Glaziers and façade fitters who set heavy insulating panes need a walk-behind, battery-powered vacuum lifter. One operator collects a pane from a rack or the floor, takes it through an unfinished building, and sets it in a wall opening or against a ceiling where no crane can reach. The buyer is a maker selling from a catalogue to glazing contractors and hire firms, whose crews change often and repair with ordinary tools. About 150 machines a year are planned.

It works indoors and out, in dust and splashes, on concrete floors with sills and short ramps. Goods lifts and floor slabs limit its weight, so a crew must be able to lighten it by hand. It charges from a 230 V socket. If power or a hose fails, the pane stays held and up, and can be lowered by hand. EN 13155 (vacuum lifters), EN 1175 (battery trucks) and ISO 13854 (crushing gaps) apply.

| Need | Target or limit |
|---|---|
| Rated pane | 400 kg |
| Lift | 5 m, pane flat against a ceiling |
| Reach ahead of the wheels, rated pane | at least 1.8 m |
| Pane attitudes | flat on the floor, upright, overhead; a full turn in its plane; at least 80° to either side |
| Sideways fine placing, without driving | at least 80 mm in all |
| Doorway, empty | 950 mm wide, 2.1 m high |
| Mass ready to lift | at most 1,800 kg |
| Mass lightened by hand | at most 1,450 kg, loose pieces at most 25 kg |
| Travel | at least 4 km/h; a short 10 % ramp with the rated pane |
| Stability, rated pane swung aside at full lift | at least 5° from tipping |
| Grip | twice the rated load; on building sites also with one vacuum circuit lost |
| One charge | 15 panes |

## Design

**What the pane asks**

The rated pane weighs 3.92 kN. Two poses govern. Level at full reach, it tries to tip the machine forwards and bend the boom. At full lift and swung aside, it tries to tip it sideways. The doorway forbids a wide fixed base, and the goods lift forbids unlimited ballast.

**1. A boom on a rear tower**

A vertical mast reaches 5 m, but still needs a 1.8 m arm in front, and that arm has to pass the doorway. A boom does both jobs. Its pivot stands 1,060 mm up and 1,850 mm behind the front axle, so that the retracted boom lies over the chassis. It moves from −15° to +70°.

**2. Three tubes**

The tilt pin must travel from 1,890 to 3,615 mm from the pivot, a stroke of 1,725 mm. The outer tube is only 1,405 mm long, so one slide cannot give that stroke. Two slides share it: 550 and 1,175 mm.

- Height of the free cup lips: 1,060 + 3,615 sin 70° + 150 cos 70° + 500 mm of head = 5.01 m.
- The S355 tubes are 160 × 110, 140 × 90 and 120 × 70 mm, with 6 mm walls.
- Inner tube at its shoe: 3.92 kN × 2.07 m / 61 cm³ = 133 MPa from the pane.
- Middle tube at the mouth: 3.92 kN × 2.88 m / 93 cm³ = 121 MPa.
- The boom's own weight adds to both; yield is 355 MPa.

The tubes slide on nylon pads and pinned nylon shoes. A roller in the same space would put the whole load on a line across a 6 mm wall. Side wear screws set the play and resist the twist of a pane swung aside.

**3. One oil supply, five cylinders**

Electric screws would put a motor and gearbox at the head, where every kilogram needs ballast. A 2.2 kW, 24 V pack stays in the chassis and feeds light cylinders. Each has its holding valve on its own barrel, so a burst hose between chassis and cylinder drops nothing.

| Axis | Needed | Available |
|---|---|---|
| Lift, 70 mm bore | about 21.9 kN m at −15° (pane 15.8, the rest boom and head) | 80.8 kN × 0.273 m = 22.1 kN m at 21 MPa |
| Telescope, 40 mm bore | about 10 kN: 8.5 kN of drag when level, and part of the 6.0 kN weight as the boom rises | 15 kN at 12 MPa |
| Extension, 40 mm bore | about 11 kN: 9.9 kN of drag when level, and part of the 5.5 kN weight as the boom rises | 16 kN |
| Tilt, 63 mm bore | 3.92 kN × 0.5 m = 2.0 kN m, plus about 0.25 kN m for frame and head | 2.35 kN m at its shortest lever |

**4. A head that turns the pane every way**

A cylinder acting directly on the head would run through dead centre within 180°. A rocker and curved link keep a useful lever from −100° to +80°. Behind the cups, a pin swings the pane ±90° and a sealed slewing ring turns it. Both are moved by hand and locked by plungers.

A fixed stop would cost the frame its own width of rotation. A loose dog that gives way allows ±182°, and still keeps the vacuum coil from winding up.

**5. Eight cups on two circuits**

Each 300 mm cup seals across about 292 mm. At −60 kPa and friction 0.5, eight hold 8 × 0.067 m² × 60 kPa × 0.5 = 16.1 kN upright, four times the pane. Diagonal pairs share a circuit, so a lost circuit leaves four balanced cups and 8.0 kN, only just twice the pane.

Four cups would be about 12 kg lighter, but with a circuit lost they would hold only 4.0 kN. On building sites the limiter would then have to be set to 200 kg, and changing crews can't be left that choice. Each inner cup joins the hose of the outer cup beside it at a tee, so the manifold needs only four cup ports.

**6. Narrow for the door, wide for the lift**

Folded, the machine is about 840 mm wide. On its tyres alone it would stand only about 2° from tipping with the pane swung aside. Two hand-folded outriggers put casters about 717 mm from the middle, which should raise that to about 7.6°. Their hinges lean 2° forwards, so folding lifts the casters about 30 mm off the floor. A sensor in each upper hinge bracket sees the open arm, so the limiter can restrict the boom when one is folded.

**7. Ballast that a person can carry**

At full reach the pane pulls 3.92 kN × 2.27 m = 8.9 kN m about the front axle. Fixed tail plates give about 175 kg. Fourteen removable plates of 388 × 265 × 25 mm, each with a handle, give 14 × 20.95 = 293 kg. The rear wheel should then keep about 3.8 kN.

**8. Sideways placing at the axle**

A slide at the head would add mass at the worst place. Instead the chassis slides ±50 mm along the front axle tubes in bronze bushes. Their friction is at most 0.15 × 15.7 = 2.4 kN, and the 50 mm cylinder pushes with 7.8 kN. With the tiller at its 90° stop the rear wheel rolls sideways too, so the pane moves parallel to the wall.

That wheel then no longer helps the brake to hold the tail, and site floors slope. The brake holds only the motor: an open differential would let one front wheel roll forwards and the other back, and the machine would swing round. A differential lock therefore springs in with the brake. With the boom drawn in, about 9 kN rests on the rear wheel. A 3 % cross fall then asks 9 kN × 0.03 × 1.95 m / 0.686 m = 0.77 kN of each front tyre, or 0.15 kN m of its shaft, which takes 0.33 kN m.

**9. Drive and supply**

The transaxle turns the 400 mm wheels at 60 rpm, or 4.5 km/h. A 10 % ramp with the pane takes 19.7 kN × (0.10 + 0.02 rolling) = 2.4 kN; the peak torque gives 2 × 330 / 0.2 = 3.3 kN. Two 12 V, 120 Ah batteries store 2.9 kWh.

**10. Processes for 150 a year**

- **Structure:** laser-cut S355 plate and sawn tube, MAG welded. The head bracket's side plates are S690, welded with little heat so that they keep their strength. Castings would need patterns for many different shapes at this volume. Bearing bores are finished after welding, because welding moves them.
- **Joint pins:** 42CrMo4, turned, induction hardened and ground; the kingpin is hardened and tempered instead.
- **Wheel hubs, axle carriers and steering housing:** turned C45.
- **Covers:** 2 mm DC01 with straight folds or single curvature.
- **Pads, shoes and spacers:** nylon, sawn, milled or turned.
- **Bought:** cylinders, transaxle, wheels, slewing ring, cups, pumps, valves, batteries and controls.

**11. Hoses across two slides**

Loose loops 1,725 mm long would snag. The tilt and extension hoses run in an energy chain on top of the boom. The vacuum lines stretch as coils. Oil and electrics have separate compartments in the control box, whose lid stays 100 mm from the boom's tail.

**Order of assembly**

1. Weld and bore tower, lift foot and nose; weld them into the chassis; coat it and press in the bushes.
2. Fit transaxle, carriers, side shift and wheels, then steering, rear wheel and tiller.
3. Fit outriggers and ballast plates.
4. Fit lift cylinder, vacuum plant, power pack, batteries and control box, run the hoses and leads between them, lead the two vacuum hoses out to the tower, and fit nose cover and hood.
5. Nest the boom on a bench, shim its pads, set the wear screws to 0.2 mm, and pin it to the tower.
6. Add tilt linkage, slewing ring, frame and cups.
7. Run the hoses and leads of boom and head, bleed and test.

**Service**

- Grease the nippled pins, slides and steering head.
- Reset the wear screws, and renew the shoes before their 2 mm relief has worn away.
- Take out six screws, lift the hood by 50 mm and slide it off forwards.

**Check against the brief**

- Rated pane, 400 kg: structure and drives sized for it; to be proved by load test with all eight cups on, once friction is in the sums for lift and tilt, which are short of margin.
- Lift: 5.01 m to the free cup lips by geometry. Under the pane the lips flatten by 9 mm and the cup springs give 5 mm, which leaves 4.99 m to its underside, less sag and tyre squash: missed, unless the buyer lets the pane's thickness count, which is still to be asked. Otherwise the tower or the extension must grow.
- Reach: met, 2.06 m ahead of the tyres.
- Attitudes: met; 180° of tilt, ±182° of turn, ±90° of swing.
- Sideways placing: met, 100 mm, on level floors; on a slope by calculation, with the differential lock, and to be tested there.
- Doorway: met, about 840 mm wide and 1.83 m high, with outriggers folded, side shift centred, boom level and frame edge-on.
- Mass: 1,612 kg ready, about 1,319 kg lightened, 21 kg a plate; met, to be confirmed by weighing.
- Travel: speed met at 4.5 km/h; ramp to be tested for grip and motor heat. With outriggers folded its crest is missed: it rises 0.10 × 0.865 × 1.085 / 1.95 = 0.048 m between the wheels, and the casters clear only 30 mm, so they ground and unload the driven wheels. The hinges must lean further; until then sills over 30 mm touch too.
- Stability: to be tested.
- Grip: met by calculation at friction 0.5, with four times the load on both circuits. With one lost, 8.0 kN is only just twice the pane, on an assumed friction, so that isn't shown. Both to be tested on wet glass; below 0.49 the cups must be larger or the vacuum deeper.
- Power or hose failure: holding valves, latching vacuum valves and a hand lowering valve cover the supply; to be tested. The tilt cylinder pulls to hold the pane, so a burst hose between its valve and the rod side would tip the head. Steel pipes join them instead; both ends sit on the barrel, so nothing has to flex. A burst cup hose empties one circuit and leaves 8.0 kN of grip for the 3.92 kN pane.
- One charge: 15 panes × 2 min × 2.9 kW = 1.45 kWh for the oil, half the rated store. At 120 A a lead-acid battery gives well under its rating, so what remains for travel and pumps must be worked out; to be tested with travel.
- EN 13155, EN 1175 and ISO 13854: designed for; to be tested.
- Charging: met, from a 230 V socket by the charger on board.
- Dust and splashes: not shown. The control box has a gasketed door, but its floor is open round hoses and leads; the leads need sealing grommets in the floor and in the partition between oil and electrics, then a spray test.

**Trade-offs and open points**

- The lift has only about 1 % in hand at −15° and 21 MPa; the four inner cups, about 12 kg with their holders, take 0.12 kN × 4.0 m = 0.5 kN m of it. The 23 MPa relief gives a little more. The tilt has about 4 %. Neither sum counts friction in pins and seals, so both stay open: add it before release, and enlarge bores or levers if it uses up the margin.
- The head bracket may reach about 270 MPa at its notch with the pane swung aside, so it needs a strain test. EN 13155 asks for twice the load without lasting deformation, and 2 × 270 = 540 MPa is past the yield of S355. Thicker plates find no room between head plates and link, so the bracket plates are of S690 steel, which yields at 690 MPa; the strain test must include the welds beside the notch.
- With the rear wheel across, only the brake and the differential lock hold the tail on a sloping floor, so they must be tested on a slope.

design.py (build123d, millimetres) builds the pieces and their assembly, and ends with product, the parts list, where each made piece names the folder of its shop programs. Its other words: bodies: what moves as one, the first standing still; joins: how the copies of a body hold; joints: a tree, each at 0 in the pose drawn; stops: copies that meet at the end of a range; loops: pins that close a linkage; followers: pushed along until they touch; rolls: how it runs on the floor; springs: their two ends; cables: drawn only; order: each copy with the way it comes from, and how far; show: about six seconds of the product at work; along: threaded on before the wire is fixed; pushed: stays until it is moved on; carries: the load of its use; yearly: how many are made in a year; spec: the ratings, loads, sizes and flows of such a product; drives: what moves each axis; tools: tool points with their payload. Part 1 of 6:

FILE: design.py
"""Walk-behind vacuum glazing robot: 24 V, hydraulic boom, eight cups on an H frame, 400 kg, 5 m lift."""

import math

from build123d import *


SHIFT = 40  # chassis to the right of the middle of the axle
LIFT = 35  # boom above level
TELESCOPE = 400  # middle tube out
TILT = 15  # head above the line of the boom

# Ranges
SHIFT_RANGE = (-50, 50)
LIFT_RANGE = (-15, 70)
TELESCOPE_STROKE = 550
EXTENSION = 1175  # stroke of the third tube
TILT_RANGE = (-100, 80)
SWING = 90
TURN = 182  # of the frame, each way: a little past the index hole at half a turn
STEER = 90  # at either stop the rear wheel stands across the chassis, and rolls with the side shift
PAYLOAD = 400

# Plate and fits
WALL, LUG, THIN_LUG, SHEET = 20, 12, 10, 2
RUNNING = 0.05  # off every pin and spigot
PRESS = 0.02  # interference of a bearing ring on its journal and in its seat
WELD_FIT = 0.3  # on a hole that a boss is welded into
LEAD_IN, MOUTH_BREAK = 1, 0.5  # chamfers on shafts, and on reamed and bored holes
CLEARANCE = {3: 3.4, 4: 4.5, 5: 5.5, 6: 6.6, 8: 9, 10: 11, 12: 13.5}
PITCH = {3: 0.5, 4: 0.7, 5: 0.8, 6: 1, 8: 1.25, 10: 1.5, 12: 1.75, 16: 2, 20: 2.5, 24: 3}
FINE = 1.5  # pitch of plungers, wear screws and rod ends
G14, G14_PITCH, G12, G12_PITCH = 13.157, 1.337, 20.955, 1.814  # ISO 228 G1/4 and G1/2
KEY_W, KEY_H, KEY_DEPTH, KEY_PLAY, KEYED = 8, 7, 4, 0.3, 30  # DIN 6885 key on a 30 mm shaft

# Pins, circlips (DIN 471) and wrapped bushes (ISO 3547)
MAIN_PIN, SWING_PIN, PIN = 40, 30, 25
PIN_HEAD, PIN_TAIL, END_FLOAT, RELIEF = 4, 5.5, 0.8, 0.6
CIRCLIP = {25: (23.9, 1.3, 1.2, 32.5), 30: (28.6, 1.6, 1.5, 38.5), 40: (37.5, 2, 1.75, 49.5)}  # groove, its width, thickness, outside
BUSH = {25: (28, 35, 1.5), 30: (34, 42, 2), 40: (44, 53, 2)}  # seat, flange, flange thickness
NIPPLE, GREASE_WAY, GREASE_CROSS, NIPPLE_DEPTH = 8, 6.8, 3, 8
END_GREASE, SWING_GREASE, COLLAR_GREASE, MIDDLE_GREASE = 28, 53, 56, 64  # depths of the ways: to bushes near the ends, or to an eye in the middle
PIN_FLAT, KEEPER, KEEPER_PLAY, SPRING_PIN = 0.5, (30, 8, 4), 0.3, 6  # flat on a head, above the shank; the bar beside it

# Chassis: y runs back from the front axle
HALF, BELLY, RIM, FRONT = 286, 160, 445, 230
INSIDE, FLOOR = HALF - WALL, BELLY + WALL
BULKHEAD, WELL, TAIL, END = 1330, 1750, 2130, 2230
BALLAST = 50
MOTOR_GAP, MOTOR_BAY, MOTOR_TOP = 125, 390, 350  # room for the drive motor as it shifts
SHIFT_HOSE_HOLE, HOSE_GROMMET = (-90, 382), 32
CABLE_WINDOW = (140, 530, 130, 90, 20)  # x, z, width, height, radius
DUCT, DUCT_AT, DUCT_SPAN, DUCT_STAND = (100, 50, 3), (135, 545), (1366, 2190), (1830, 120, 8)  # leads on the left, hoses on the right; y, length and thickness of a stand
WEIGHT, WEIGHTS, WEIGHT_GAP, WEIGHT_CLEAR = (388, 265, 25), 7, 1, 12  # length, height, thickness; a side; off the tower and its weld
WEIGHT_HANDLE, WEIGHT_GRIP, WEIGHT_EYE = (170, 55), (120, 35), 32  # the handle stands above the rim
WEIGHT_ROD, WEIGHT_HOLE, WEIGHT_ROD_AT, BAR_THREAD = 20, 22, (1550, 300), 22
TOWER_HALF, TOWER_FOOT, TOWER_TOP, WEB_INSET = 50, 1400, 45, 10
PIVOT, PIVOT_BOSS = (1850, 1060), (60, 105)
LIFT_FOOT, LIFT_NOTCH = (1260, 214), 280  # foot pin; floor of its notch in the bulkhead
LIFT_LUG, LUG_TIE, LUG_TIE_AT = (80, 60, 42), 24, 40  # root ahead of the pin and behind it, radius

# Hood and nose
HOOD_SKIRT, HOOD_CREST, HOOD_REAR, HOOD_RADIUS = 418, (1250, 650), 1352, 3800
HOOD_TOP, HOOD_SHOULDER, HOOD_SLOT = 243, 54, (52, 1030)
HOOD_SCREWS = [(y, 431) for y in (330, 790, 1250)]
VENTS = [(820 + 36 * k, 515) for k in range(10)]
NOSE, NOSE_HALF, NOSE_BELLY, NOSE_PLATE_TOP = -128, 166, 165, 255
COVER_CORNER, COVER_HEM, COVER_SLOPE, COVER_LENGTH, COVER_SKIRT, COVER_RELIEF = 353, 228, 10, 358, 30, 8
COVER_TAB, COVER_SCREW, COVER_SIDE_SCREW = (90, 33), (134, 240), (300, 19)

# Front axle
TYRE, TYRE_WIDTH, RIM_SEAT, TRACK, TREADS = 400, 94, 205, 686, 30
AXLE_Z, AXLE_TUBE, AXLE_SLOT = TYRE / 2, 50, 52
AXLE_STEP, AXLE_NECK, AXLE_END, SHAFT_END = 272, 45, 312, 389
CARRIER, CARRIER_FLANGE, CARRIER_DEPTH, CARRIER_BUSH, WIPER = 70, (120, 10), 45, (55, 40), (60, 7)
CARRIER_SCREWS, SUNK_HEAD = [(47, 0), (0, 47), (-47, 0)], 22.4
REACTION_BAR, REACTION_AT = 25, (140, -30)
HUB_AT, HUB_LENGTH, HUB_BODY, HUB_FLANGE, WHEEL_DISC, WHEEL_CIRCLE, WHEEL_BOLTS = 316, 42, 60, (130, 9, 23), 6, 100, 5
SHIFT_AXIS, SHIFT_EYES = (-80, 100), (-245, 100)  # from the axle; on the axle and on the chassis

# Steering
KINGPIN_Y, REAR_TYRE, REAR_WIDTH, REAR_CROWN = 1950, 300, 100, 8
CROWN, CROWN_Z, FORK_SCREWS = (150, 110), 315, 78
KINGPIN_FLANGE, TAPER, KINGPIN_FILLET = (98, 12), (45, 85, 21), 1.5  # bearing 30209, and the largest fillet that it clears
LOWER_BEARING, UPPER_BEARING, SLIDING = 358, 462, 0.03  # outer faces of the cones; the upper one slides, so that the nut sets the play
SEAL, SEAL_GAP, HOUSING_NIPPLE = (60, 85, 8), 1, 392  # DIN 3760
HOUSING, HOUSING_FLANGE, HOUSING_SCREWS, HOUSING_SHY = 105, (158, 15), 132, 2
TILLER_ARM, TILLER_REACH, TILLER_TUBE, TILLER_RISE, TILLER_BEND, TILLER_TOP = 60, 570, (40, 3), 530, (42, 120), 110
TILLER_HUB, TILLER_EYE = (SEAL[0], 55), 90  # the eye of the arm covers the upper seal
STEER_STOP, STEER_STOP_AT, FINGER_GAP = 20, 100, 25  # the gap stays between the tiller arm at its stop and a leg of the box (ISO 13854)
SEAL_ROOM = SEAL[2] + SEAL_GAP
TILLER_Z = UPPER_BEARING + SEAL_ROOM + HOUSING_SHY

# Outriggers
OUTRIGGER, OUTRIGGER_REACH, OUTRIGGER_TAIL, OUTRIGGER_NOSE = (60, 4), 510, 35, 38
OUTRIGGER_HINGE, OUTRIGGER_OPEN = (338, 355), 48
OUTRIGGER_LEAN = 2  # of the hinge, forwards: the casters stand on the floor when open, and 30 clear of it when folded
OUTRIGGER_BOSS, OUTRIGGER_GAP, BRACKET = (35, 63), 64, 8
DROP_PIN, DROP_HOLE, DROP_PIN_AT, OUTRIGGER_STOP, OUTRIGGER_STOP_AT = 16, 16.5, 75, 16, 55
CASTER, CASTER_HEIGHT, CASTER_TRAIL, CASTER_PLATE, CASTER_STUB = 100, 128, 30, (88, 74), 12
CASTER_SCREWS = [(x, y) for x in (-32, 32) for y in (-25, 25)]
SENSOR, SENSOR_AT, SENSOR_OUTLET = (12, 1), (55, 19), (14, 18)  # thread; radius and angle ahead of the open arm; reach and height
SENSOR_HOLE, SENSOR_HOLE_AT = 16, (305, 250)

# Boom: x along it from the pivot, y above the pivot
BOOM_AXIS, BOOM_WALL = 130, 6
OUTER, MIDDLE, INNER = (160, 110), (140, 90), (120, 70)  # height
OUTER_SPAN, MIDDLE_SPAN, INNER_SPAN = (-200, 1205), (218, 1740), (220, 1930)
LIFT_EYE, TELESCOPE_FOOT, TELESCOPE_EYE = (378, -68), (450, -5), (1950, -5)
MOUTH, COLLAR, COLLAR_GAP, HEAD_LOW = (1120, 1285), (1690, 1800), 3, 4  # the head plates end this far above the underside of their tube
COLLAR_THROAT = (30, 30)  # radius of the hollow round the corner of the head, and the angle from that corner to its centre
TAIL_CAP, TAIL_DRAIN = 3, 6
MOUTH_SHOE, COLLAR_SHOE, MOUTH_TIE = (1235, 36), (1900, 46), (1270, 28, 22)
SHOE, SHOE_RISE, SHOE_EDGES = (55, 45), 23.9, (3, 8)  # section; sliding face above the pin; radii at the face and underneath
SHOE_LAND, SHOE_RELIEF = 12, 2  # a shoe bears on this much of the tube's flat beside each web, and is relieved between
LONG_SHOE, COLLAR_NIPPLE, WALL_GREASE = 80, (1712, 100), 4
WEAR_SCREW, MOUTH_WEAR, COLLAR_WEAR, OUTER_WEAR, MIDDLE_WEAR = (24, 22), 1245, 1765, 1170, 1712
PAD_PEG, PAD_AT, PAD_PLAY, WEAR_PLAY, WEAR_BOSS = 20, 52, 0.5, 0.2, 40
WEAR_INSET = 25  # of the side screws, from the top and the underside of the sliding tube
SLIDE_PAD, SLIDE_PEGS = (100, 46, 6), [(-26, 0), (26, 0)]  # as wide as the flat of the inner tube, so that it bears beside the webs; upright on the sides, against twist
SHIM, PEG_PRESS = 1, 0.1  # the pack under each pad is made up from 0 to 2.5 to suit the tubes, which come with their inside bead scarfed
EXTENSION_FLANGE, EXTENSION_SCREWS, EXTENSION_PORTS = (40, 90, 15), (-32, 32), (40, 85)
STEADY, STEADY_AT, STEADY_GAP = (60, 12, 6), (1055, 36), 12.5  # root, radius, thickness: lugs that hold the telescope's gland in line
LOW_CLAMP, HIGH_CLAMP, CLAMP, CLAMP_PITCH, OIL_HOSE, VACUUM_PIPE = (335, 130), (1170, 130), (30, 56, 28), 32, 12, 8
HOSE_CLAMPS, SMALL_HOSE = [(x, 72) for x, _ in (LOW_CLAMP, HIGH_CLAMP)], 8  # the extension's
EYE, LIFT_EYE_WIDTH = 30, 40
ROD_END, LIFT_ROD_END = (64, 38, 56, 24, 24), (94, 49, 85, 30, 35)  # head, neck, reach, thread and its length; round spherical bearings GE25 (42 across) and GE40 (62)

# On top of the boom: energy chain and load limiter
BOOM_TOP = BOOM_AXIS + OUTER[0] / 2
CHAIN, CHAIN_WALL, CHAIN_BEND, CHAIN_STRAIGHT = (72, 32), 8, 100, 1300  # width, height; its two runs together, which leave 48 of the lower one at full reach
CHAIN_FIXED, CHAIN_TOWED, CHAIN_END, CHAIN_SCREWS = 1000, 880, (60, 6), [(30, -14), (30, 14)]
CHAIN_GUIDE, CHAIN_PLAY = (CHAIN_FIXED + CHAIN_END[0], 25, 4), 2
CHAIN_LOW = BOOM_TOP + CHAIN[1] / 2
CHAIN_HIGH, TOW_TOP, TOW_ROOT = CHAIN_LOW + 2 * CHAIN_BEND, BOOM_TOP + 2 * CHAIN_BEND, (1400, 1450)
LIMITER_AT, LIMITER, LIMITER_FOOT, WIRE_ANCHOR = -110, (80, 90, 90), 6, (1418, 320)

# Tilt linkage, from the tilt pin
TILT_AT = (2290, 150)
ROCKER_AT, TILT_FOOT = (-150, -70), (-810, 170)
ROCKER, LINK, HORN, HORN_ANGLE = 250, 215, 135, 66
HEAD_GAP, HEAD_RIM, ROCKER_OUT, LINK_IN, BRACKET_OUT = 47, 12, 40, 17, 45
SLEEVE, LINK_SLEEVE = 40, 66

# Swing and rotation
SWING_AT, BEAM_AT = 230, 385  # from the tilt pin
CLEVIS_IN, CLEVIS, CLEVIS_ROOT, CLEVIS_STEP, BRACKET_NOTCH = 38, 20, 65, 155, 100  # the notch between the jaws ends in a half round
WEB_LAND, WEB_CORNER = 8, 12  # the web that shuts the throat of the clevis stands back from the notch, and its corners clear the welds
SIGHT_HOLE = 16  # in the front jaw, in line with the plunger
INDEX_PLATE, INDEX_IN, INDEX_RADIUS, INDEX_HOLE, SWING_HUB = 100, 23, 77, 12.3, (50, 71)
SWING_STOP, DOORWAY = (34, 176, 3), 75  # width, length, gap round the clevis; index holes that keep a wide pane off the tyres
PLUNGER, PLUNGER_PIN, PLUNGER_STROKE = 20, 12, 14
TOP_DISC, LOWER_DISC, DISC_INDEX, SPIGOT = 250, 240, 105, 2
RING_SEAT, LOWER_SEAT, SEAT_ISLAND, FIXTURE_HOLE = 184, 3, 30, 5  # the ring's seats are sunk into the discs after welding
RING, RING_SPLIT, RING_STEP, INNER_CIRCLE, OUTER_CIRCLE = (70, 180, 20), 125, 2, 97, 156
DOWEL, DOWEL_ANGLES = 8, (67.5, 247.5)
TURN_STOP, TURN_STOP_AT = (16, 24, 8), 116.5  # width, height, thickness; its inner face passes outside the plunger and the ring's nipple
DOG, DOG_AT, DOG_EAR = (60, 27), 140, 24  # the rotation stop pushes this dog to an end of its curved slot; radius of the ear round the slot
DOG_LEAD, DOG_SPREAD = 7, 7  # degrees from the middle of the dog to that of the stop when they touch, and to either screw
DOG_SCREW, DOG_PLAY = (16, 16, 12, 18), 0.5  # ISO 7379: shoulder and its length, thread and its length

# Frame and cups: z is the normal of the pane, from the middle of the crossbeam
BEAM, BEAM_HALF, ARM_END = (50, 4), 712, 488
CUP, CUP_X, CUP_Y, CUP_LIP, CUP_BACK, CUP_PORT, STEM = 300, 660, 465, 115, 84, 72, 16
INNER_CUP_Y, HOLDER_BOLTS = 155, (-40, -5)  # the four cups nearer the crossbeam; bolts, from the middle of a cup
HOLDER, HOLDER_SPAN, HOLDER_TOP, HOLDER_HEM = 5, (-57, 23), 62, -16
GUIDE, GUIDE_SPAN, CUP_TRAVEL, CUP_SPRING = 22, (54, 79), 5, (2.5, 30, 34)  # wire, outside, free length
MANIFOLD_X, MANIFOLD_SCREWS, CUP_VALVE_Z, FAR_VALVE_TURN, COIL_TIE_X = -195, 16, 45, 70, 300
GAUGE_STUD, GAUGE_PORTS = 8, (-6, -16)

# Control box: its lid stays 100 from the tail of the boom (ISO 13854, hand)
BOX_HALF, BOX_FRONT, BOX_DEPTH, BOX_BOTTOM, BOX_TOP, BOX_FLOOR = 250, 2205, 178, 572, 892, 8
BOX_REAR, BOX_INSIDE = BOX_FRONT + BOX_DEPTH, (BOX_BOTTOM + BOX_FLOOR, BOX_TOP - SHEET)
BOX_LEG, BOX_LEG_X, BOX_LEG_DEPTH, BOX_FEET = 20, 212, 45, (BOX_FRONT + 50, BOX_FRONT + 145)
DOOR_FRAME, DOOR_BORDER, GASKET, GASKET_SQUEEZED, PARTITION_X = 4, 22, 3, 2, 15
DOOR_FLANGE, DOOR_PLAY, DOOR_OPEN, FITTINGS_Z = 15, 1, 120, (632, 832)  # heights of the hinges and the latches
HINGE, HINGE_LEAF, HINGE_OFF, HINGE_SCREWS, CLINCH = (50, 10, 5), (50, 3), 7, [(40, -14), (40, 14)], 6.4  # length, knuckle, pin; its axis stands off the door
LATCH_X, LATCH_DEPTH, LATCH_SQUARE, LATCH_PEG, LATCH_CAM = 205, 16, 7, 9.5, (33, 18, 4)
LATCH_RAMP, LATCH_TAP = (5, 2), 13  # run and rise of the ramps by which the cam draws the door on to its gasket
WALL_TIE, DOOR_TIE, TIE_RISE = (BOX_FRONT + 85, 840), (-200, 750), 16  # hold the two ends of the door's service loop
BANK_AT, BANK_PITCH, BANK_DEPTH, BANK_BODY = (127, BOX_FRONT + 40), 30, 30, (65, 175)
BANK_PORT, ELBOWS, UNION = 20, (22, 50), (19, 20, 34)  # each side of the middle; out from the face; G1/4 nut: across flats, from and to
SECTIONS = ("lift", "extension", "inlet", "tilt", "shift", "telescope")  # from the left; their hoses leave down and up in turn, so that a spanner has room
GROMMET, HOSES_AT, LEADS_AT = 70, (122, BOX_FRONT + 106), (-DUCT_AT[0], BOX_FRONT + 120)
HOSE_SLOT = (112, BOX_FRONT + 111, 160, 96, 20)  # x, y, width, depth, radius
PARTITION_HOLE, PARTITION_HOLE_AT = 28, (BOX_FRONT + 62, 775)
STOP_BUTTON_AT, LOWERING_AT, TOP_SCREWS = (-117, BOX_FRONT + 100), (164, BOX_FRONT + 35), 22
PANEL, PANEL_Y = (-230, 6, 5), BOX_FRONT + 18
CONTROLLER_AT, BOARD_AT, CONTACTOR_AT, FUSE_AT = (-140, 657), (-144, 796), (-25, 652), (-25, 782)
BOARD, BOARD_CORNER, STANDOFF = (160, 140, 1.6), 2, 8
BOARD_HOLES = [(x, y) for x in (-74, 74) for y in (-64, 64)] + [(0, 0)]
INDICATOR_AT, KEY_AT, ALARM_AT, INLET_AT, PENDANT_AT, GLAND_AT = (-150, 830), (-85, 830), (-40, 830), (-110, 670), (120, 775), (-165, 720)
LAMPS_AT, RELEASE_AT = [(-160, 770), (-120, 770)], (-60, 770)
INDICATOR, PANEL_DEVICE, GLAND = 52, 22, 16
DOOR_EARTH, PANEL_EARTH = (-170, 640), (-190, 599)
PENDANT, PENDANT_STOP_AT, PENDANT_LEAD, MAGNET, MAGNET_AT = (70, 230, 45), 92, 10, (40, 6), 70
CRADLE, CRADLE_SLOT = (38, 40, 46), (14, 14)  # half width, height, depth; width and start of the slot for the lead
BOARD_PLUGS = {"left pump": (-58, -62), "supply": (-40, -62), "right pump": (-22, -62), "left block": (8, -62), "right block": (46, -62),
               "pressure": (-52, 63), "right outrigger": (-35, 63), "left outrigger": (-18, 63), "stop": (-2, 63), "pendant": (36, 63),
               "limiter": (-74, 38), "valves": (-74, -7), "power pack": (-74, -46),
               "key": (74, 50), "alarm": (74, 36), "indicator": (74, 22), "left lamp": (74, 10), "right lamp": (74, -2), "release": (74, -14), "controller": (74, -40)}

# Under the hood
BATTERY, BATTERY_PLAY, TIE_ROD, CLAMP_BAR, KERB = (175, 410, 225), 2, 213, (30, 6), (15, 8)
BATTERY_AT = (INSIDE - BATTERY_PLAY - BATTERY[0] / 2, 1102)
PACK_AT, PUMP_AT, CHARGER_AT, TANK_AT = (-35, 765), (180, 560), (0, 545), (195, 365)
TANK, TANK_BASE, TANK_PLATE = (120, 3, 200), (134, 176), 8
FEET = {"pack": [(0, -85), (0, 85)], "pump": [(0, -50), (0, 50)], "charger": [(0, -100), (0, 100)], "tank": [(0, -77), (0, 77)],
        "controller": [(-72, -42), (72, 42)], "contactor": [(0, -42), (0, 42)], "fuse": [(0, -48), (0, 48)], "bank": [(-60, 10), (60, 10)],
        "limiter": [(-52, -32), (52, 32)]}

SIDES = (-1, 1)
X, Y, Z = Vector(1, 0, 0), Vector(0, 1, 0), Vector(0, 0, 1)


def polar(radius, angle, centre=(0, 0)):
    return centre[0] + radius * math.cos(math.radians(angle)), centre[1] + radius * math.sin(math.radians(angle))


def heading(a, b):
    return math.degrees(math.atan2(b[1] - a[1], b[0] - a[0]))


def ring_of(diameter, count, start=0):
    return [polar(diameter / 2, start + 360 * k / count) for k in range(count)]


def seat(origin, z, x=None):
    return Plane(origin, x_dir=x, z_dir=z).location


def spot(frame, *point):
    return (frame * Pos(*point)).position


def way(frame, *direction):
    return spot(frame, *direction) - frame.position


def knuckle(tilt):
    """The pin that joins rocker, link and cylinder, with the head at this tilt."""
    horn = polar(HORN, tilt + HORN_ANGLE)
    span = math.dist(ROCKER_AT, horn)
    corner = math.degrees(math.acos((ROCKER**2 + span**2 - LINK**2) / (2 * ROCKER * span)))
    return polar(ROCKER, heading(ROCKER_AT, horn) + corner, ROCKER_AT)


def boom_frame(lift):
    c, s = polar(1, lift)
    return seat((0, *PIVOT), -X, (0, -c, s))


def lift_length(lift):
    return (spot(boom_frame(lift), *LIFT_EYE) - Vector(0, *LIFT_FOOT)).length


def tilt_length(tilt):
    return math.dist(TILT_FOOT, knuckle(tilt))


# Cylinders: bore, barrel, rod, closed length, stroke, end of the barrel
LIFT_RAM = (70, 80, 35, lift_length(LIFT_RANGE[0]), lift_length(LIFT_RANGE[1]) - lift_length(LIFT_RANGE[0]), 636)
TILT_RAM = (63, 73, 32, tilt_length(TILT_RANGE[1]), tilt_length(TILT_RANGE[0]) - tilt_length(TILT_RANGE[1]), 430)
TELESCOPE_RAM = (40, 50, 28, TELESCOPE_EYE[0] - TELESCOPE_FOOT[0] - TELESCOPE, TELESCOPE_STROKE, 660)
EXTENSION_RAM = (40, 50, 25, INNER_SPAN[1] - MIDDLE_SPAN[0], EXTENSION, 1670)  # inside the inner tube
SHIFT_RAM = (50, 60, 25, SHIFT_EYES[1] - SHIFT_EYES[0] + SHIFT_RANGE[0], SHIFT_RANGE[1] - SHIFT_RANGE[0], 225)
RAM_BASE, PISTON, FORK_END, FORK_EYE = 40, 30, 36, 46

# The outriggers are hinged at the height that stands their casters on the floor
CASTER_AXLE = CASTER / 2 - CASTER_HEIGHT
CASTER_AHEAD, CASTER_BELOW = polar(OUTRIGGER_REACH, OUTRIGGER_OPEN)[0] + CASTER_TRAIL, OUTRIGGER[0] / 2 + CASTER_STUB + THIN_LUG - CASTER_AXLE
OUTRIGGER_Z = CASTER / 2 + polar(CASTER_AHEAD, OUTRIGGER_LEAN)[1] + polar(CASTER_BELOW, OUTRIGGER_LEAN)[0]

# Frames
SIDE = seat((0, 0, 0), X, Y)  # plates along the chassis: x back, y up
ACROSS = seat((0, 0, 0), -Y, X)  # plates across it: x to the right, y up
AXLE = Pos(-SHIFT, 0, AXLE_Z)
HUBS = [AXLE * seat((0, 0, 0), side * X, Y) for side in SIDES]
CARRIERS = [seat((side * NOSE_HALF, 0, AXLE_Z), side * X, side * Y) for side in SIDES]
STEERING = Pos(0, KINGPIN_Y, 0)
TILLER_END = STEERING * Pos(0, TILLER_REACH + TILLER_BEND[1], TILLER_Z + WALL + TILLER_RISE) * Rot(-TILLER_BEND[0], 0, 0) * Pos(0, -TILLER_BEND[1], TILLER_TOP)
HINGES = [Pos(side * OUTRIGGER_HINGE[0], OUTRIGGER_HINGE[1], OUTRIGGER_Z) * Rot(OUTRIGGER_LEAN, 0, 0) for side in SIDES]
ARMS = [hinge * Rot(0, 0, side * OUTRIGGER_OPEN - 90) for hinge, side in zip(HINGES, SIDES)]
CASTER_SEATS = [arm * Pos(OUTRIGGER_REACH, 0, -OUTRIGGER[0] / 2 - CASTER_STUB - THIN_LUG) for arm in ARMS]
CASTER_FORKS = [Pos(place.position) * Rot(OUTRIGGER_LEAN, 0, 0) for place in CASTER_SEATS]
BOOM = boom_frame(LIFT)
TIP = BOOM * Pos(*TILT_AT)
HEAD = TIP * Rot(0, 0, TILT)
KNUCKLE, HORN_AT = knuckle(TILT), polar(HORN, TILT + HORN_ANGLE)
ROCKER_FRAME = TIP * Pos(*ROCKER_AT) * Rot(0, 0, heading(ROCKER_AT, KNUCKLE))
LINK_FRAME = TIP * Pos(*KNUCKLE) * Rot(0, 0, heading(KNUCKLE, HORN_AT))
SWIVEL = HEAD * seat((SWING_AT, 0, 0), Y, X)
FRAME = HEAD * seat((BEAM_AT, 0, 0), X, -Z)
CORNERS = [(sx, sy) for sx in SIDES for sy in SIDES]
CUP_PLACES = [(sx, sy, y) for y in (CUP_Y, INNER_CUP_Y) for sx, sy in CORNERS]  # the outer four, then the inner four
HOLDERS = [FRAME * Pos(sx * CUP_X, sy * y) * Rot(0, 0, 90 - 90 * sy) for sx, sy, y in CUP_PLACES]
CUPS = [FRAME * Pos(sx * CUP_X, sy * y) * Rot(0, 0, 90 + 90 * sx) for sx, sy, y in CUP_PLACES]
CUP_VALVES = [cup * Pos(CUP_PORT, 0) * Rot(0, 0, sx * (FAR_VALVE_TURN * (sy > 0) if y == CUP_Y else -90 * sy)) for cup, (sx, sy, y) in zip(CUPS, CUP_PLACES)]
LIFT_LINE = seat((0, *LIFT_FOOT), spot(BOOM, *LIFT_EYE) - Vector(0, *LIFT_FOOT), X)
TILT_LINE = seat(spot(TIP, *TILT_FOOT), spot(TIP, *KNUCKLE) - spot(TIP, *TILT_FOOT), X)
TELESCOPE_LINE = seat(spot(BOOM, *TELESCOPE_FOOT), way(BOOM, 1, 0, 0), X)
EXTENSION_LINE = seat(spot(BOOM, INNER_SPAN[1], BOOM_AXIS), way(BOOM, -1, 0, 0), -X)
SHIFT_LINE = AXLE * seat((SHIFT_EYES[0], *SHIFT_AXIS), X, Y)
LIFT_OUT, TILT_OUT = lift_length(LIFT), tilt_length(TILT)
TELESCOPE_OUT, SHIFT_OUT = TELESCOPE_EYE[0] - TELESCOPE_FOOT[0], SHIFT_EYES[1] - SHIFT_EYES[0] + SHIFT
PANEL_FACE = seat((0, PANEL_Y, 0), Y, -X)
DOOR_FACE = seat((0, BOX_REAR + DOOR_FRAME + GASKET_SQUEEZED + SHEET, 0), Y, -X)
DOOR_HINGES = [Pos(-BOX_HALF, DOOR_FACE.position.Y + HINGE_OFF, z) for z in FITTINGS_Z]
COVER = Pos(0, NOSE - SHEET, COVER_CORNER)
COVER_TOP = COVER * Rot(COVER_SLOPE, 0, 0)
HOOD = Pos(0, *HOOD_CREST)

# Sizes that follow from those above
DISC_Z = -BEAM[0] / 2 - THIN_LUG
RING_Z = DISC_Z - RING[2]
RING_GRIP_AT = RING[2] - 11
INDEX_TOP = BEAM_AT + RING_Z - LUG - SWING_AT
DOG_TRAVEL = DOG_LEAD + TURN - 180
DOG_SCREWS = [polar(DOG_AT, 90 + side * DOG_SPREAD) for side in SIDES]
WIDE_GRIP, HEAD_GRIP, COLLAR_GRIP, SHORT_GRIP = OUTER[1] + 2 * LUG, 2 * (HEAD_GAP + LUG), MIDDLE[1] + 2 * LUG, 2 * ROCKER_OUT
SWING_GRIP = 2 * (CLEVIS_IN + CLEVIS)
HOOD_RUN, HOOD_ARC = HALF - HOOD_TOP, HOOD_CREST[0] - FRONT
HOOD_DROP = HOOD_RADIUS - math.sqrt(HOOD_RADIUS**2 - HOOD_ARC**2)
OPEN_STOP = polar(OUTRIGGER[0] / 2 + OUTRIGGER_STOP / 2, OUTRIGGER_OPEN - 180, polar(OUTRIGGER_STOP_AT, OUTRIGGER_OPEN - 90))
FOLDED_STOP = (-OUTRIGGER[0] / 2 - OUTRIGGER_STOP / 2, OUTRIGGER_STOP_AT)
SENSOR_PLACE = polar(SENSOR_AT[0], OUTRIGGER_OPEN - 90 - SENSOR_AT[1])
STEER_POST = polar(TILLER_ARM / 2 + STEER_STOP / 2, -STEER, polar(STEER_STOP_AT, 90 - STEER))
PAD_THICK, PEG_LENGTH = (OUTER[0] - MIDDLE[0]) / 2 - BOOM_WALL - PAD_PLAY - SHIM, BOOM_WALL - 0.5


def tangent(a, b):
    """The straight that leaves circle a for circle b, each (x, y, r), with the metal on its left."""
    span = math.dist(a[:2], b[:2])
    out = heading(a, b) - math.degrees(math.acos((a[2] - b[2]) / span))
    return polar(a[2], out, a), polar(b[2], out, b), out


def belt(*circles, mode=Mode.ADD):
    """Sketches the outline of a belt laid anticlockwise round circles (x, y, r); r is 0 at a corner and negative in a hollow."""
    straights = [tangent(a, b) for a, b in zip(circles, circles[1:] + circles[:1])]
    with BuildLine() as rim:
        for circle, (_, arrive, before), (leave, onward, after) in zip(circles, straights[-1:] + straights, straights):
            if circle[2]:
                turn = (after - before) % 360 if circle[2] > 0 else -((before - after) % 360)
                ThreePointArc(arrive, polar(circle[2], before + turn / 2, circle), leave)
            Line(leave, onward)
    make_face(rim.edges(), mode=mode)


def outline(*corners, mode=Mode.ADD):
    """Sketches a polygon, anticlockwise; a corner (x, y, r) is rounded."""
    circles = []
    for a, b, c in zip(corners[-1:] + corners, corners, corners[1:] + corners[:1]):
        turn = (heading(b, c) - heading(a, b) + 180) % 360 - 180
        radius = math.copysign(b[2], turn) if len(b) > 2 else 0
        circles.append((*polar(radius / math.cos(math.radians(turn / 2)), heading(a, b) + turn / 2 + 90, b), radius))
    belt(*circles, mode=mode)


def folded(path, thickness, radius):
    """Sketches the section of a folded sheet that lies on the left of the path."""
    near, far = [], []
    for k, point in enumerate(path):
        before = heading(path[k - 1], point) if k else heading(point, path[1])
        turn = (heading(point, path[k + 1]) - before + 180) % 360 - 180 if k < len(path) - 1 else 0
        radii = (0, 0) if not turn else (radius + thickness, radius) if turn > 0 else (radius, radius + thickness)
        near.append((*point, radii[0]))
        far.append((*polar(thickness / math.cos(math.radians(turn / 2)), before + turn / 2 + 90, point), radii[1]))
    outline(*near, *reversed(far))


def holes(diameter, *places):
    with Locations(*places):
        Circle(diameter / 2, mode=Mode.SUBTRACT)


def lead_in(part, *diameters):
    """Chamfers both mouths of the holes of these diameters."""
    rims = part.edges().filter_by(GeomType.CIRCLE).filter_by(lambda rim: rim.length > 2 * rim.radius and round(2 * rim.radius, 3) in diameters)
    chamfer(rims, MOUTH_BREAK)


def block(x, y, z, radius=0, mode=Mode.ADD):
    """A box between these limits, with its upright edges rounded."""
    with BuildSketch(Plane((sum(x) / 2, sum(y) / 2, z[0]))) as base:
        Rectangle(x[1] - x[0], y[1] - y[0])
        if radius:
            fillet(base.vertices(), radius)
    extrude(base.sketch, z[1] - z[0], mode=mode)


def rod(diameter, start, along, length, mode=Mode.ADD):
    with BuildSketch(Plane(start, z_dir=along)) as section:
        Circle(diameter / 2)
    extrude(section.sketch, length, mode=mode)


def drill(diameter, start, along, depth):
    rod(diameter, start, along, depth, Mode.SUBTRACT)


def blind(diameter, start, along, depth):
    """A drilled hole with the point that a 118 degree drill leaves."""
    drill(diameter, start, along, depth)
    with Locations(Plane(Vector(start) + Vector(along) * depth, z_dir=along)):
        Cone(diameter / 2, 0, 0.3 * diameter, align=(Align.CENTER, Align.CENTER, Align.MIN), mode=Mode.SUBTRACT)


def tapped(size, start, along, depth):
    """A blind thread, with its core hole three pitches deeper."""
    blind(round(size - PITCH[size], 1), start, along, depth + 3 * PITCH[size])
    drill(size, start, along, depth)


def turned(*profile):
    """Revolves a half section of (diameter, z) corners about Z."""
    with BuildSketch(Plane.XZ) as section:
        Polygon(*[(d / 2, z) for d, z in profile], align=None)
    revolve(section.sketch, Axis.Z)


def hexagon(flats, z0, z1, mode=Mode.ADD):
    with BuildSketch(Plane.XY.offset(z0)) as section:
        RegularPolygon(flats / 2, 6, major_radius=False)
    extrude(section.sketch, z1 - z0, mode=mode)


def tube_section(height, width, wall):
    RectangleRounded(height, width, 2 * wall)
    RectangleRounded(height - 2 * wall, width - 2 * wall, wall, mode=Mode.SUBTRACT)


def flat(length, width, thickness, radius=0, bores=()):
    """A rectangular plate about its middle; bores are (diameter, places)."""
    with BuildPart() as part:
        with BuildSketch():
            RectangleRounded(length, width, radius) if radius else Rectangle(length, width)
            for diameter, places in bores:
                holes(diameter, *places)
        extrude(amount=thickness)
    return part.part


def sleeve(outside, bore, length, edge=LEAD_IN):
    """A turned sleeve about its middle, chamfered inside and out."""
    end, mouth = length / 2, bore + 2 * MOUTH_BREAK
    with BuildPart() as part:
        turned((mouth, -end), (outside - 2 * edge, -end), (outside, edge - end), (outside, end - edge), (outside - 2 * edge, end),
               (mouth, end), (bore, end - MOUTH_BREAK), (bore, MOUTH_BREAK - end))
    return part.part


def bar(diameter, length, thread=None):
    """A sawn bar about its middle, with a thread in each end."""
    with BuildPart() as part:
        Cylinder(diameter / 2, length)
        for side in SIDES if thread else ():
            tapped(thread, (0, 0, side * length / 2), -side * Z, BAR_THREAD)
    return part.part


def at_feet(name, origin):
    return [(origin[0] + x, origin[1] + y) for x, y in FEET[name]]


def both(place):
    return [(side * place[0], place[1]) for side in SIDES]


def facing(face, place, z=0):
    """A place (x, height) on the panel or the door, which face backwards."""
    return face * Pos(-place[0], place[1], z)


# Chassis


def make_side_plate():
    tab = round(OUTRIGGER_Z) - OUTRIGGER_GAP / 2 - BRACKET - 16
    with BuildPart() as part:
        with BuildSketch():
            outline((FRONT, BELLY), (FRONT + 20, BELLY, 15), (FRONT + 45, tab, 15), (OUTRIGGER_HINGE[1] + 110, tab, 15), (OUTRIGGER_HINGE[1] + 140, BELLY, 15),
                    (END, BELLY), (END, RIM), (FRONT, RIM))
            holes(WEIGHT_HOLE, WEIGHT_ROD_AT)
            holes(SENSOR_HOLE, SENSOR_HOLE_AT)
        extrude(amount=WALL)
        for place in HOOD_SCREWS:
            drill(6, place, Z, WALL)
    return part.part


FLOOR_THREADS = {
    10: at_feet("pack", PACK_AT),
    8: [(x, y + end * TIE_ROD) for x, y in both(BATTERY_AT) for end in SIDES] + [foot for place in both(TANK_AT) for foot in at_feet("tank", place)],
    6: at_feet("charger", CHARGER_AT) + [foot for place in both(PUMP_AT) for foot in at_feet("pump", place)],
}


def make_floor():
    with BuildPart() as part:
        with BuildSketch():
            outline((-INSIDE, FRONT + WALL), (-MOTOR_GAP, FRONT + WALL), (-MOTOR_GAP, MOTOR_BAY, 20), (MOTOR_GAP, MOTOR_BAY, 20), (MOTOR_GAP, FRONT + WALL),
                    (INSIDE, FRONT + WALL), (INSIDE, WELL + WALL), (-INSIDE, WELL + WALL))
            for size, places in FLOOR_THREADS.items():
                holes(size, *places)
        extrude(amount=WALL)
    return part.part


def make_front_plate():
    with BuildPart() as part:
        with BuildSketch():
            outline((-INSIDE, BELLY), (-MOTOR_GAP, BELLY), (-MOTOR_GAP, MOTOR_TOP, 20), (MOTOR_GAP, MOTOR_TOP, 20), (MOTOR_GAP, BELLY), (INSIDE, BELLY), (INSIDE, RIM), (-INSIDE, RIM))
            holes(HOSE_GROMMET, SHIFT_HOSE_HOLE)
        extrude(amount=WALL)
    return part.part


def make_bulkhead():
    top, shoulder = HOOD_CREST[1] - 3, HOOD_TOP - 3
    with BuildPart() as part:
        with BuildSketch():
            outline((-INSIDE, FLOOR), (INSIDE, FLOOR), (INSIDE, top - 33), (shoulder, top), (HOOD_SLOT[0], top), (HOOD_SLOT[0], LIFT_NOTCH, 20),
                    (-HOOD_SLOT[0], LIFT_NOTCH, 20), (-HOOD_SLOT[0], top), (-shoulder, top), (-INSIDE, top - 33))
            with Locations(*both(CABLE_WINDOW)):
                RectangleRounded(*CABLE_WINDOW[2:], mode=Mode.SUBTRACT)
        extrude(amount=WALL)
    return part.part


def make_well_plate():
    return flat(2 * INSIDE, RIM - WALL - FLOOR, WALL)


def make_deck():
    with BuildPart() as part:
        with BuildSketch():
            outline((-INSIDE, WELL - KINGPIN_Y), (INSIDE, WELL - KINGPIN_Y), (INSIDE, TAIL - KINGPIN_Y), (-INSIDE, TAIL - KINGPIN_Y))
            holes(HOUSING + 0.5, (0, 0))
            holes(CLEARANCE[10], *ring_of(HOUSING_SCREWS, 4, 45))
        extrude(amount=WALL)
    return part.part


def make_ballast():
    return flat(2 * INSIDE, RIM - BELLY, BALLAST)


def make_side_ballast():
    return flat(TAIL - WELL - 3 * WALL, RIM - FLOOR - 2 * WALL, BALLAST, 10)


def make_counterweight():
    (length, height, thickness), (handle, rise) = WEIGHT, WEIGHT_HANDLE
    with BuildPart() as part:
        with BuildSketch():
            outline((15 - length / 2, 0), (length / 2 - 15, 0), (length / 2, 15), (length / 2, height, 15), (handle / 2, height, 10), (handle / 2, height + rise, 30),
                    (-handle / 2, height + rise, 30), (-handle / 2, height, 10), (-length / 2, height, 15), (-length / 2, 15))
            with Locations((0, height + WEIGHT_GRIP[1] / 2)):
                SlotOverall(*WEIGHT_GRIP, mode=Mode.SUBTRACT)
            holes(WEIGHT_EYE, (0, WEIGHT_ROD_AT[1] - FLOOR))
        extrude(amount=thickness)
    return part.part


def make_weight_rod():
    return bar(WEIGHT_ROD, 2 * HALF, 10)


def make_tower_cheek():
    with BuildPart() as part:
        with BuildSketch():
            belt((TOWER_FOOT, FLOOR, 0), (WELL, FLOOR, 0), (WELL, RIM, 0), (*PIVOT, TOWER_TOP))
            holes(PIVOT_BOSS[0] + WELD_FIT, PIVOT)
            holes(WEIGHT_HOLE, WEIGHT_ROD_AT)
        extrude(amount=LUG)
    return part.part


def tower_web(edge, low, high):
    """Length and place of a web that stands inside this edge of the tower cheeks, short of its ends."""
    start, end, _ = edge
    length = round(math.dist(start, end) - low - high, -1)
    return length, SIDE * Pos(*start) * Rot(0, 0, heading(start, end)) * Pos(low + length / 2, WEB_INSET) * Rot(-90, 0, 0)


FRONT_WEB = tower_web(tangent((*PIVOT, TOWER_TOP), (TOWER_FOOT, FLOOR, 0)), 60, 40)
REAR_WEB = tower_web(tangent((WELL, RIM, 0), (*PIVOT, TOWER_TOP)), 10, 60)


def make_tower_front():
    return flat(FRONT_WEB[0], 2 * (TOWER_HALF - LUG), THIN_LUG)


def make_tower_back():
    return flat(REAR_WEB[0], 2 * (TOWER_HALF - LUG), THIN_LUG)


def make_pivot_boss():
    return sleeve(PIVOT_BOSS[0], BUSH[MAIN_PIN][0], PIVOT_BOSS[1])


def make_lift_lug():
    ahead, behind, radius = LIFT_LUG
    with BuildPart() as part:
        with BuildSketch():
            belt((LIFT_FOOT[0] - ahead, FLOOR, 0), (LIFT_FOOT[0] + behind, FLOOR, 0), (*LIFT_FOOT, radius))
            holes(MAIN_PIN, LIFT_FOOT)
        extrude(amount=LUG)
        lead_in(part, MAIN_PIN)
    return part.part


def make_lug_tie():
    return flat(OUTER[1], LUG_TIE, THIN_LUG)


def nose_cheek(open_corner, bore):
    front, slot = NOSE + THIN_LUG, AXLE_SLOT / 2
    top = lambda y: spot(COVER_TOP, 0, 0, -3 * SHEET).Z + (y - NOSE) * math.tan(math.radians(COVER_SLOPE))
    corner = [(-42, top(-42)), (-42, 264, 10), (front, 264)] if open_corner else [(front, top(front), 5)]
    screw = spot(COVER_TOP, 0, COVER_SIDE_SCREW[0], -COVER_SIDE_SCREW[1])
    with BuildPart() as part:
        with BuildSketch():
            outline((front, NOSE_BELLY), (-slot, 147), (-slot, AXLE_Z), (slot, AXLE_Z), (slot, 140), (FRONT, 132), (FRONT, top(FRONT) - 2), *corner)
            holes(bore, (0, AXLE_Z))
            holes(REACTION_BAR, (REACTION_AT[0], AXLE_Z + REACTION_AT[1]))
            holes(10, *[(y, AXLE_Z + z) for y, z in CARRIER_SCREWS])
            holes(6, (screw.Y, screw.Z))
        extrude(amount=WALL)
        lead_in(part, CARRIER, REACTION_BAR)
    return part.part


def make_left_cheek(bore=CARRIER):
    return nose_cheek(True, bore)


def make_right_cheek(bore=CARRIER):
    return nose_cheek(False, bore)


def make_nose_plate():
    with BuildPart() as part:
        with BuildSketch():
            outline((-NOSE_HALF, NOSE_BELLY, 4), (NOSE_HALF, NOSE_BELLY, 4), (NOSE_HALF, NOSE_PLATE_TOP, 4), (-NOSE_HALF, NOSE_PLATE_TOP, 4))
            holes(6, *both(COVER_SCREW))
        extrude(amount=THIN_LUG)
    return part.part


def shift_lug(reach, root):
    with BuildPart() as part:
        with BuildSketch():
            belt((reach, -root, 0), (reach, root, 0), (0, 0, FORK_EYE / 2 - 1))
            holes(PIN, (0, 0))
        extrude(amount=LUG / 2, both=True)
        lead_in(part, PIN)
    return part.part


def make_chassis_lug():
    return shift_lug(NOSE_HALF - WALL - SHIFT_EYES[1], 30)


def make_box_leg():
    foot, under = KINGPIN_Y - TILLER_ARM / 2 - FINGER_GAP, BOX_BOTTOM - BOX_LEG_DEPTH
    with BuildPart() as part:
        with BuildSketch():
            outline((foot - 130, RIM), (foot, RIM), (foot, under, 20), (BOX_REAR - 10, under, 10), (BOX_REAR - 10, BOX_BOTTOM), (foot - 60, BOX_BOTTOM, 40))
        extrude(amount=BOX_LEG)
        for y in BOX_FEET:
            drill(CLEARANCE[8], (y, BOX_BOTTOM, BOX_LEG / 2), -Y, BOX_LEG_DEPTH)
    return part.part


def make_steering_stop():
    return bar(STEER_STOP, TILLER_Z + WALL - RIM)


def make_cable_duct():
    with BuildPart() as part:
        with BuildSketch():
            tube_section(*DUCT)
        extrude(amount=(DUCT_SPAN[1] - DUCT_SPAN[0]) / 2, both=True)
    return part.part


def make_duct_stand():
    return flat(DUCT_STAND[1], DUCT_AT[1] - DUCT[1] / 2 - RIM, DUCT_STAND[2])

# Hood and nose cover


def make_hood_top():
    slope = math.degrees(math.asin(HOOD_ARC / HOOD_RADIUS))
    rear = HOOD_REAR - HOOD_CREST[0]
    with BuildPart() as part:
        with BuildSketch(Plane.YZ):
            with BuildLine():
                Polyline((0, 0), (rear, 0), (rear, SHEET), (0, SHEET))
                arcs = [CenterArc((0, -HOOD_RADIUS), HOOD_RADIUS + wall, 90, slope) for wall in (0, SHEET)]
                Line(arcs[0] @ 1, arcs[1] @ 1)
            make_face()
        extrude(amount=HOOD_TOP, both=True)
        start = HOOD_SLOT[1] - HOOD_CREST[0]
        with BuildSketch(Plane.XY.rotated((math.degrees(math.asin(-start / HOOD_RADIUS)), 0, 0))):
            outline((-HOOD_SLOT[0], start, 15), (HOOD_SLOT[0], start, 15), (HOOD_SLOT[0], 2 * rear), (-HOOD_SLOT[0], 2 * rear))
        extrude(amount=40, both=True, mode=Mode.SUBTRACT)
    return part.part


def shoulder_face():
    """The inside of the right shoulder: rolled about the line of its own slope."""
    width = math.hypot(HOOD_RUN, HOOD_SHOULDER)
    plane = Plane((HOOD_TOP, 0, 0), x_dir=Y, z_dir=(HOOD_RUN, 0, -HOOD_SHOULDER)).offset(-width)
    path = Wire([Edge.make_line((HOOD_REAR - HOOD_CREST[0], 0), (0, 0)), Edge.make_tangent_arc((0, 0), (-1, 0), (-HOOD_ARC, -HOOD_DROP * HOOD_RUN / width))])
    sheet = Shell.extrude(plane * path, plane.z_dir * 5 * width)
    band = Solid.make_box(HOOD_RUN, 4 * HOOD_ARC, HOOD_ARC, Plane((HOOD_TOP, -2 * HOOD_ARC, -HOOD_ARC / 2)))
    return Shell([piece for face in sheet.faces() for piece in (face & band).faces()])


def make_right_shoulder():
    face = shoulder_face()
    with BuildPart() as part:
        add(Solid.thicken(face, math.copysign(SHEET, face.faces()[0].normal_at().X)))
    return part.part


def make_left_shoulder():
    with BuildPart() as part:
        add(make_right_shoulder().mirror(Plane.YZ))
    return part.part


def make_hood_side():
    edge = max((e for e in shoulder_face().edges() if abs(e.center().X - HALF) < 0.01), key=lambda e: e.length)
    crown = sorted((HOOD_CREST[0] + (edge @ k).Y, HOOD_CREST[1] + (edge @ k).Z) for k in (0, 0.4, 1))
    with BuildPart() as part:
        with BuildSketch():
            with BuildLine():
                Polyline(crown[0], (FRONT, HOOD_SKIRT), (HOOD_REAR, HOOD_SKIRT), (HOOD_REAR, crown[2][1]), crown[2])
                ThreePointArc(*crown)
            make_face()
            holes(CLEARANCE[6], *HOOD_SCREWS)
            with Locations(*VENTS):
                SlotOverall(70, 8, rotation=70, mode=Mode.SUBTRACT)
        extrude(amount=SHEET)
    return part.part


def make_hood_front():
    top, half = HOOD_CREST[1] - HOOD_DROP, HALF + SHEET
    waist = top - HOOD_SHOULDER * (half - HOOD_TOP) / HOOD_RUN
    with BuildPart() as part:
        with BuildSketch():
            outline((-half, HOOD_SKIRT), (half, HOOD_SKIRT), (half, waist), (HOOD_TOP, top), (-HOOD_TOP, top), (-half, waist))
        extrude(amount=SHEET)
    return part.part


def make_nose_cover():
    half, hem = NOSE_HALF + SHEET, COVER_HEM - COVER_CORNER
    slope = Plane.XY.rotated((COVER_SLOPE, 0, 0))
    with BuildPart() as part:
        with BuildSketch(Plane.YZ):
            folded([polar(COVER_LENGTH, COVER_SLOPE), (0, 0), (0, hem - COVER_TAB[1])], SHEET, SHEET)
        extrude(amount=half - 2 * SHEET, both=True)
        with BuildSketch(Plane(slope.y_dir * COVER_LENGTH, x_dir=X, z_dir=-slope.y_dir)):
            folded([(half, -COVER_SKIRT), (half, 0), (-half, 0), (-half, -COVER_SKIRT)], SHEET, SHEET)
        extrude(amount=COVER_LENGTH - COVER_RELIEF)
        with BuildSketch(Plane.XZ):
            outline((-half, 2 * hem), (half, 2 * hem), (half, hem), (COVER_TAB[0] / 2, hem, 3), (COVER_TAB[0] / 2, hem - COVER_TAB[1] + 1, 8),
                    (-COVER_TAB[0] / 2, hem - COVER_TAB[1] + 1, 8), (-COVER_TAB[0] / 2, hem, 3), (-half, hem))
        extrude(amount=2 * SHEET, both=True, mode=Mode.SUBTRACT)
        for x, z in both(COVER_SCREW):
            drill(CLEARANCE[6], (x, 0, z - COVER_CORNER), Y, SHEET)
        drill(CLEARANCE[6], slope.from_local_coords((-half, COVER_SIDE_SCREW[0], -COVER_SIDE_SCREW[1])), X, 2 * half)
    return part.part


# Front axle


def keyway(z0, z1):
    block((0, KEYED / 2 + KEY_H - KEY_DEPTH + KEY_PLAY), (-KEY_W / 2, KEY_W / 2), (z0, z1), mode=Mode.SUBTRACT)


def keyseat(z, length):
    with BuildSketch(Plane((KEYED / 2 - KEY_DEPTH, 0, z), x_dir=Z, z_dir=X)) as slot:
        SlotOverall(length, KEY_W)
    extrude(slot.sketch, KEY_H, mode=Mode.SUBTRACT)


def make_axle_carrier():
    spigot, (flange, thick), (seat_d, seat_length) = CARRIER - RUNNING, CARRIER_FLANGE, CARRIER_BUSH
    land, step = AXLE_TUBE + 1, seat_length - CARRIER_DEPTH
    with BuildPart() as part:
        turned((seat_d + 2, -CARRIER_DEPTH), (spigot - 2, -CARRIER_DEPTH), (spigot, 1 - CARRIER_DEPTH), (spigot, 0), (flange - 2, 0), (flange, 1), (flange, thick - 1), (flange - 2, thick),
               (WIPER[0] + 1, thick), (WIPER[0], thick - 0.5), (WIPER[0], thick - WIPER[1]), (land, thick - WIPER[1]), (land, step), (seat_d, step), (seat_d, 1 - CARRIER_DEPTH))
        with Locations(*[(x, y, thick) for x, y in CARRIER_SCREWS]):
            CounterSinkHole(CLEARANCE[10] / 2, SUNK_HEAD / 2, counter_sink_angle=90)
    return part.part


def make_reaction_bar():
    return bar(REACTION_BAR, 2 * NOSE_HALF, 10)


def make_shift_arm():
    with BuildPart() as part:
        with BuildSketch():
            belt((0, 0, 42), (*SHIFT_AXIS, 32))
            holes(AXLE_NECK, (0, 0))
        extrude(amount=WALL)
        lead_in(part, AXLE_NECK)
    return part.part


def make_arm_lug():
    return shift_lug(AXLE_STEP + SHIFT_EYES[0], 23)


def make_wheel_hub():
    flange, near, far = HUB_FLANGE
    with BuildPart() as part:
        turned((KEYED + 1, 0), (HUB_BODY - 2, 0), (HUB_BODY, 1), (HUB_BODY, near), (flange - 2, near), (flange, near + 1), (flange, far - 1), (flange - 2, far), (HUB_BODY, far),
               (HUB_BODY, HUB_LENGTH - 1), (HUB_BODY - 2, HUB_LENGTH), (KEYED + 1, HUB_LENGTH), (KEYED, HUB_LENGTH - 0.5), (KEYED, 0.5))
        for place in ring_of(WHEEL_CIRCLE, WHEEL_BOLTS):
            drill(12, (*place, near), Z, far - near)
        keyway(0, HUB_LENGTH)
    return part.part


# Steering


def make_fork_leg():
    with BuildPart() as part:
        with BuildSketch():
            belt((0, 0, 32), (CROWN[1] / 2 - 8, CROWN_Z - REAR_TYRE / 2, 0), (8 - CROWN[1] / 2, CROWN_Z - REAR_TYRE / 2, 0))
            holes(PIN, (0, 0))
        extrude(amount=LUG)
        lead_in(part, PIN)
    return part.part


def make_fork_crown():
    return flat(CROWN[0] + 4, CROWN[1], WALL, 10, [(CLEARANCE[10], ring_of(FORK_SCREWS, 4, 45)), (KEYED + 0.3, [(0, 0)])])


KINGPIN_Z = CROWN_Z + WALL
KINGPIN_NECK, KINGPIN_THREAD, TILLER_KEY, HUB_KEY = UPPER_BEARING - KINGPIN_Z - 1, 32, 40, 36


def make_kingpin():
    (flange, thick), tight, loose = KINGPIN_FLANGE, TAPER[0] + PRESS, TAPER[0] - SLIDING
    shoulder, neck = LOWER_BEARING - KINGPIN_Z, KINGPIN_NECK
    step, thread, keyed = shoulder + TAPER[2], neck + TILLER_HUB[1], KEYED - RUNNING
    with BuildPart() as part:
        turned((0, -8), (KEYED - 2, -8), (KEYED, -7), (KEYED, 0), (flange - 2, 0), (flange, 1), (flange, thick - 1), (flange - 2, thick), (SEAL[0], thick), (SEAL[0], shoulder - 0.5),
               (SEAL[0] - 1, shoulder), (tight, shoulder), (tight, step), (loose, step + 1), (loose, neck - 1), (loose - 2, neck), (keyed, neck), (keyed, thread - 0.5), (keyed - 1, thread),
               (20, thread), (20, thread + KINGPIN_THREAD - 1.5), (17, thread + KINGPIN_THREAD), (0, thread + KINGPIN_THREAD))
        corners = part.edges().filter_by(GeomType.CIRCLE).filter_by(lambda rim: (round(2 * rim.radius, 2), round(rim.arc_center.Z)) in ((SEAL[0], thick), (tight, shoulder)))
        fillet(corners, KINGPIN_FILLET)
        for place in ring_of(FORK_SCREWS, 4, 45):
            drill(10, place, Z, thick)
        keyseat(neck + TILLER_HUB[1] / 2, TILLER_KEY)
    return part.part
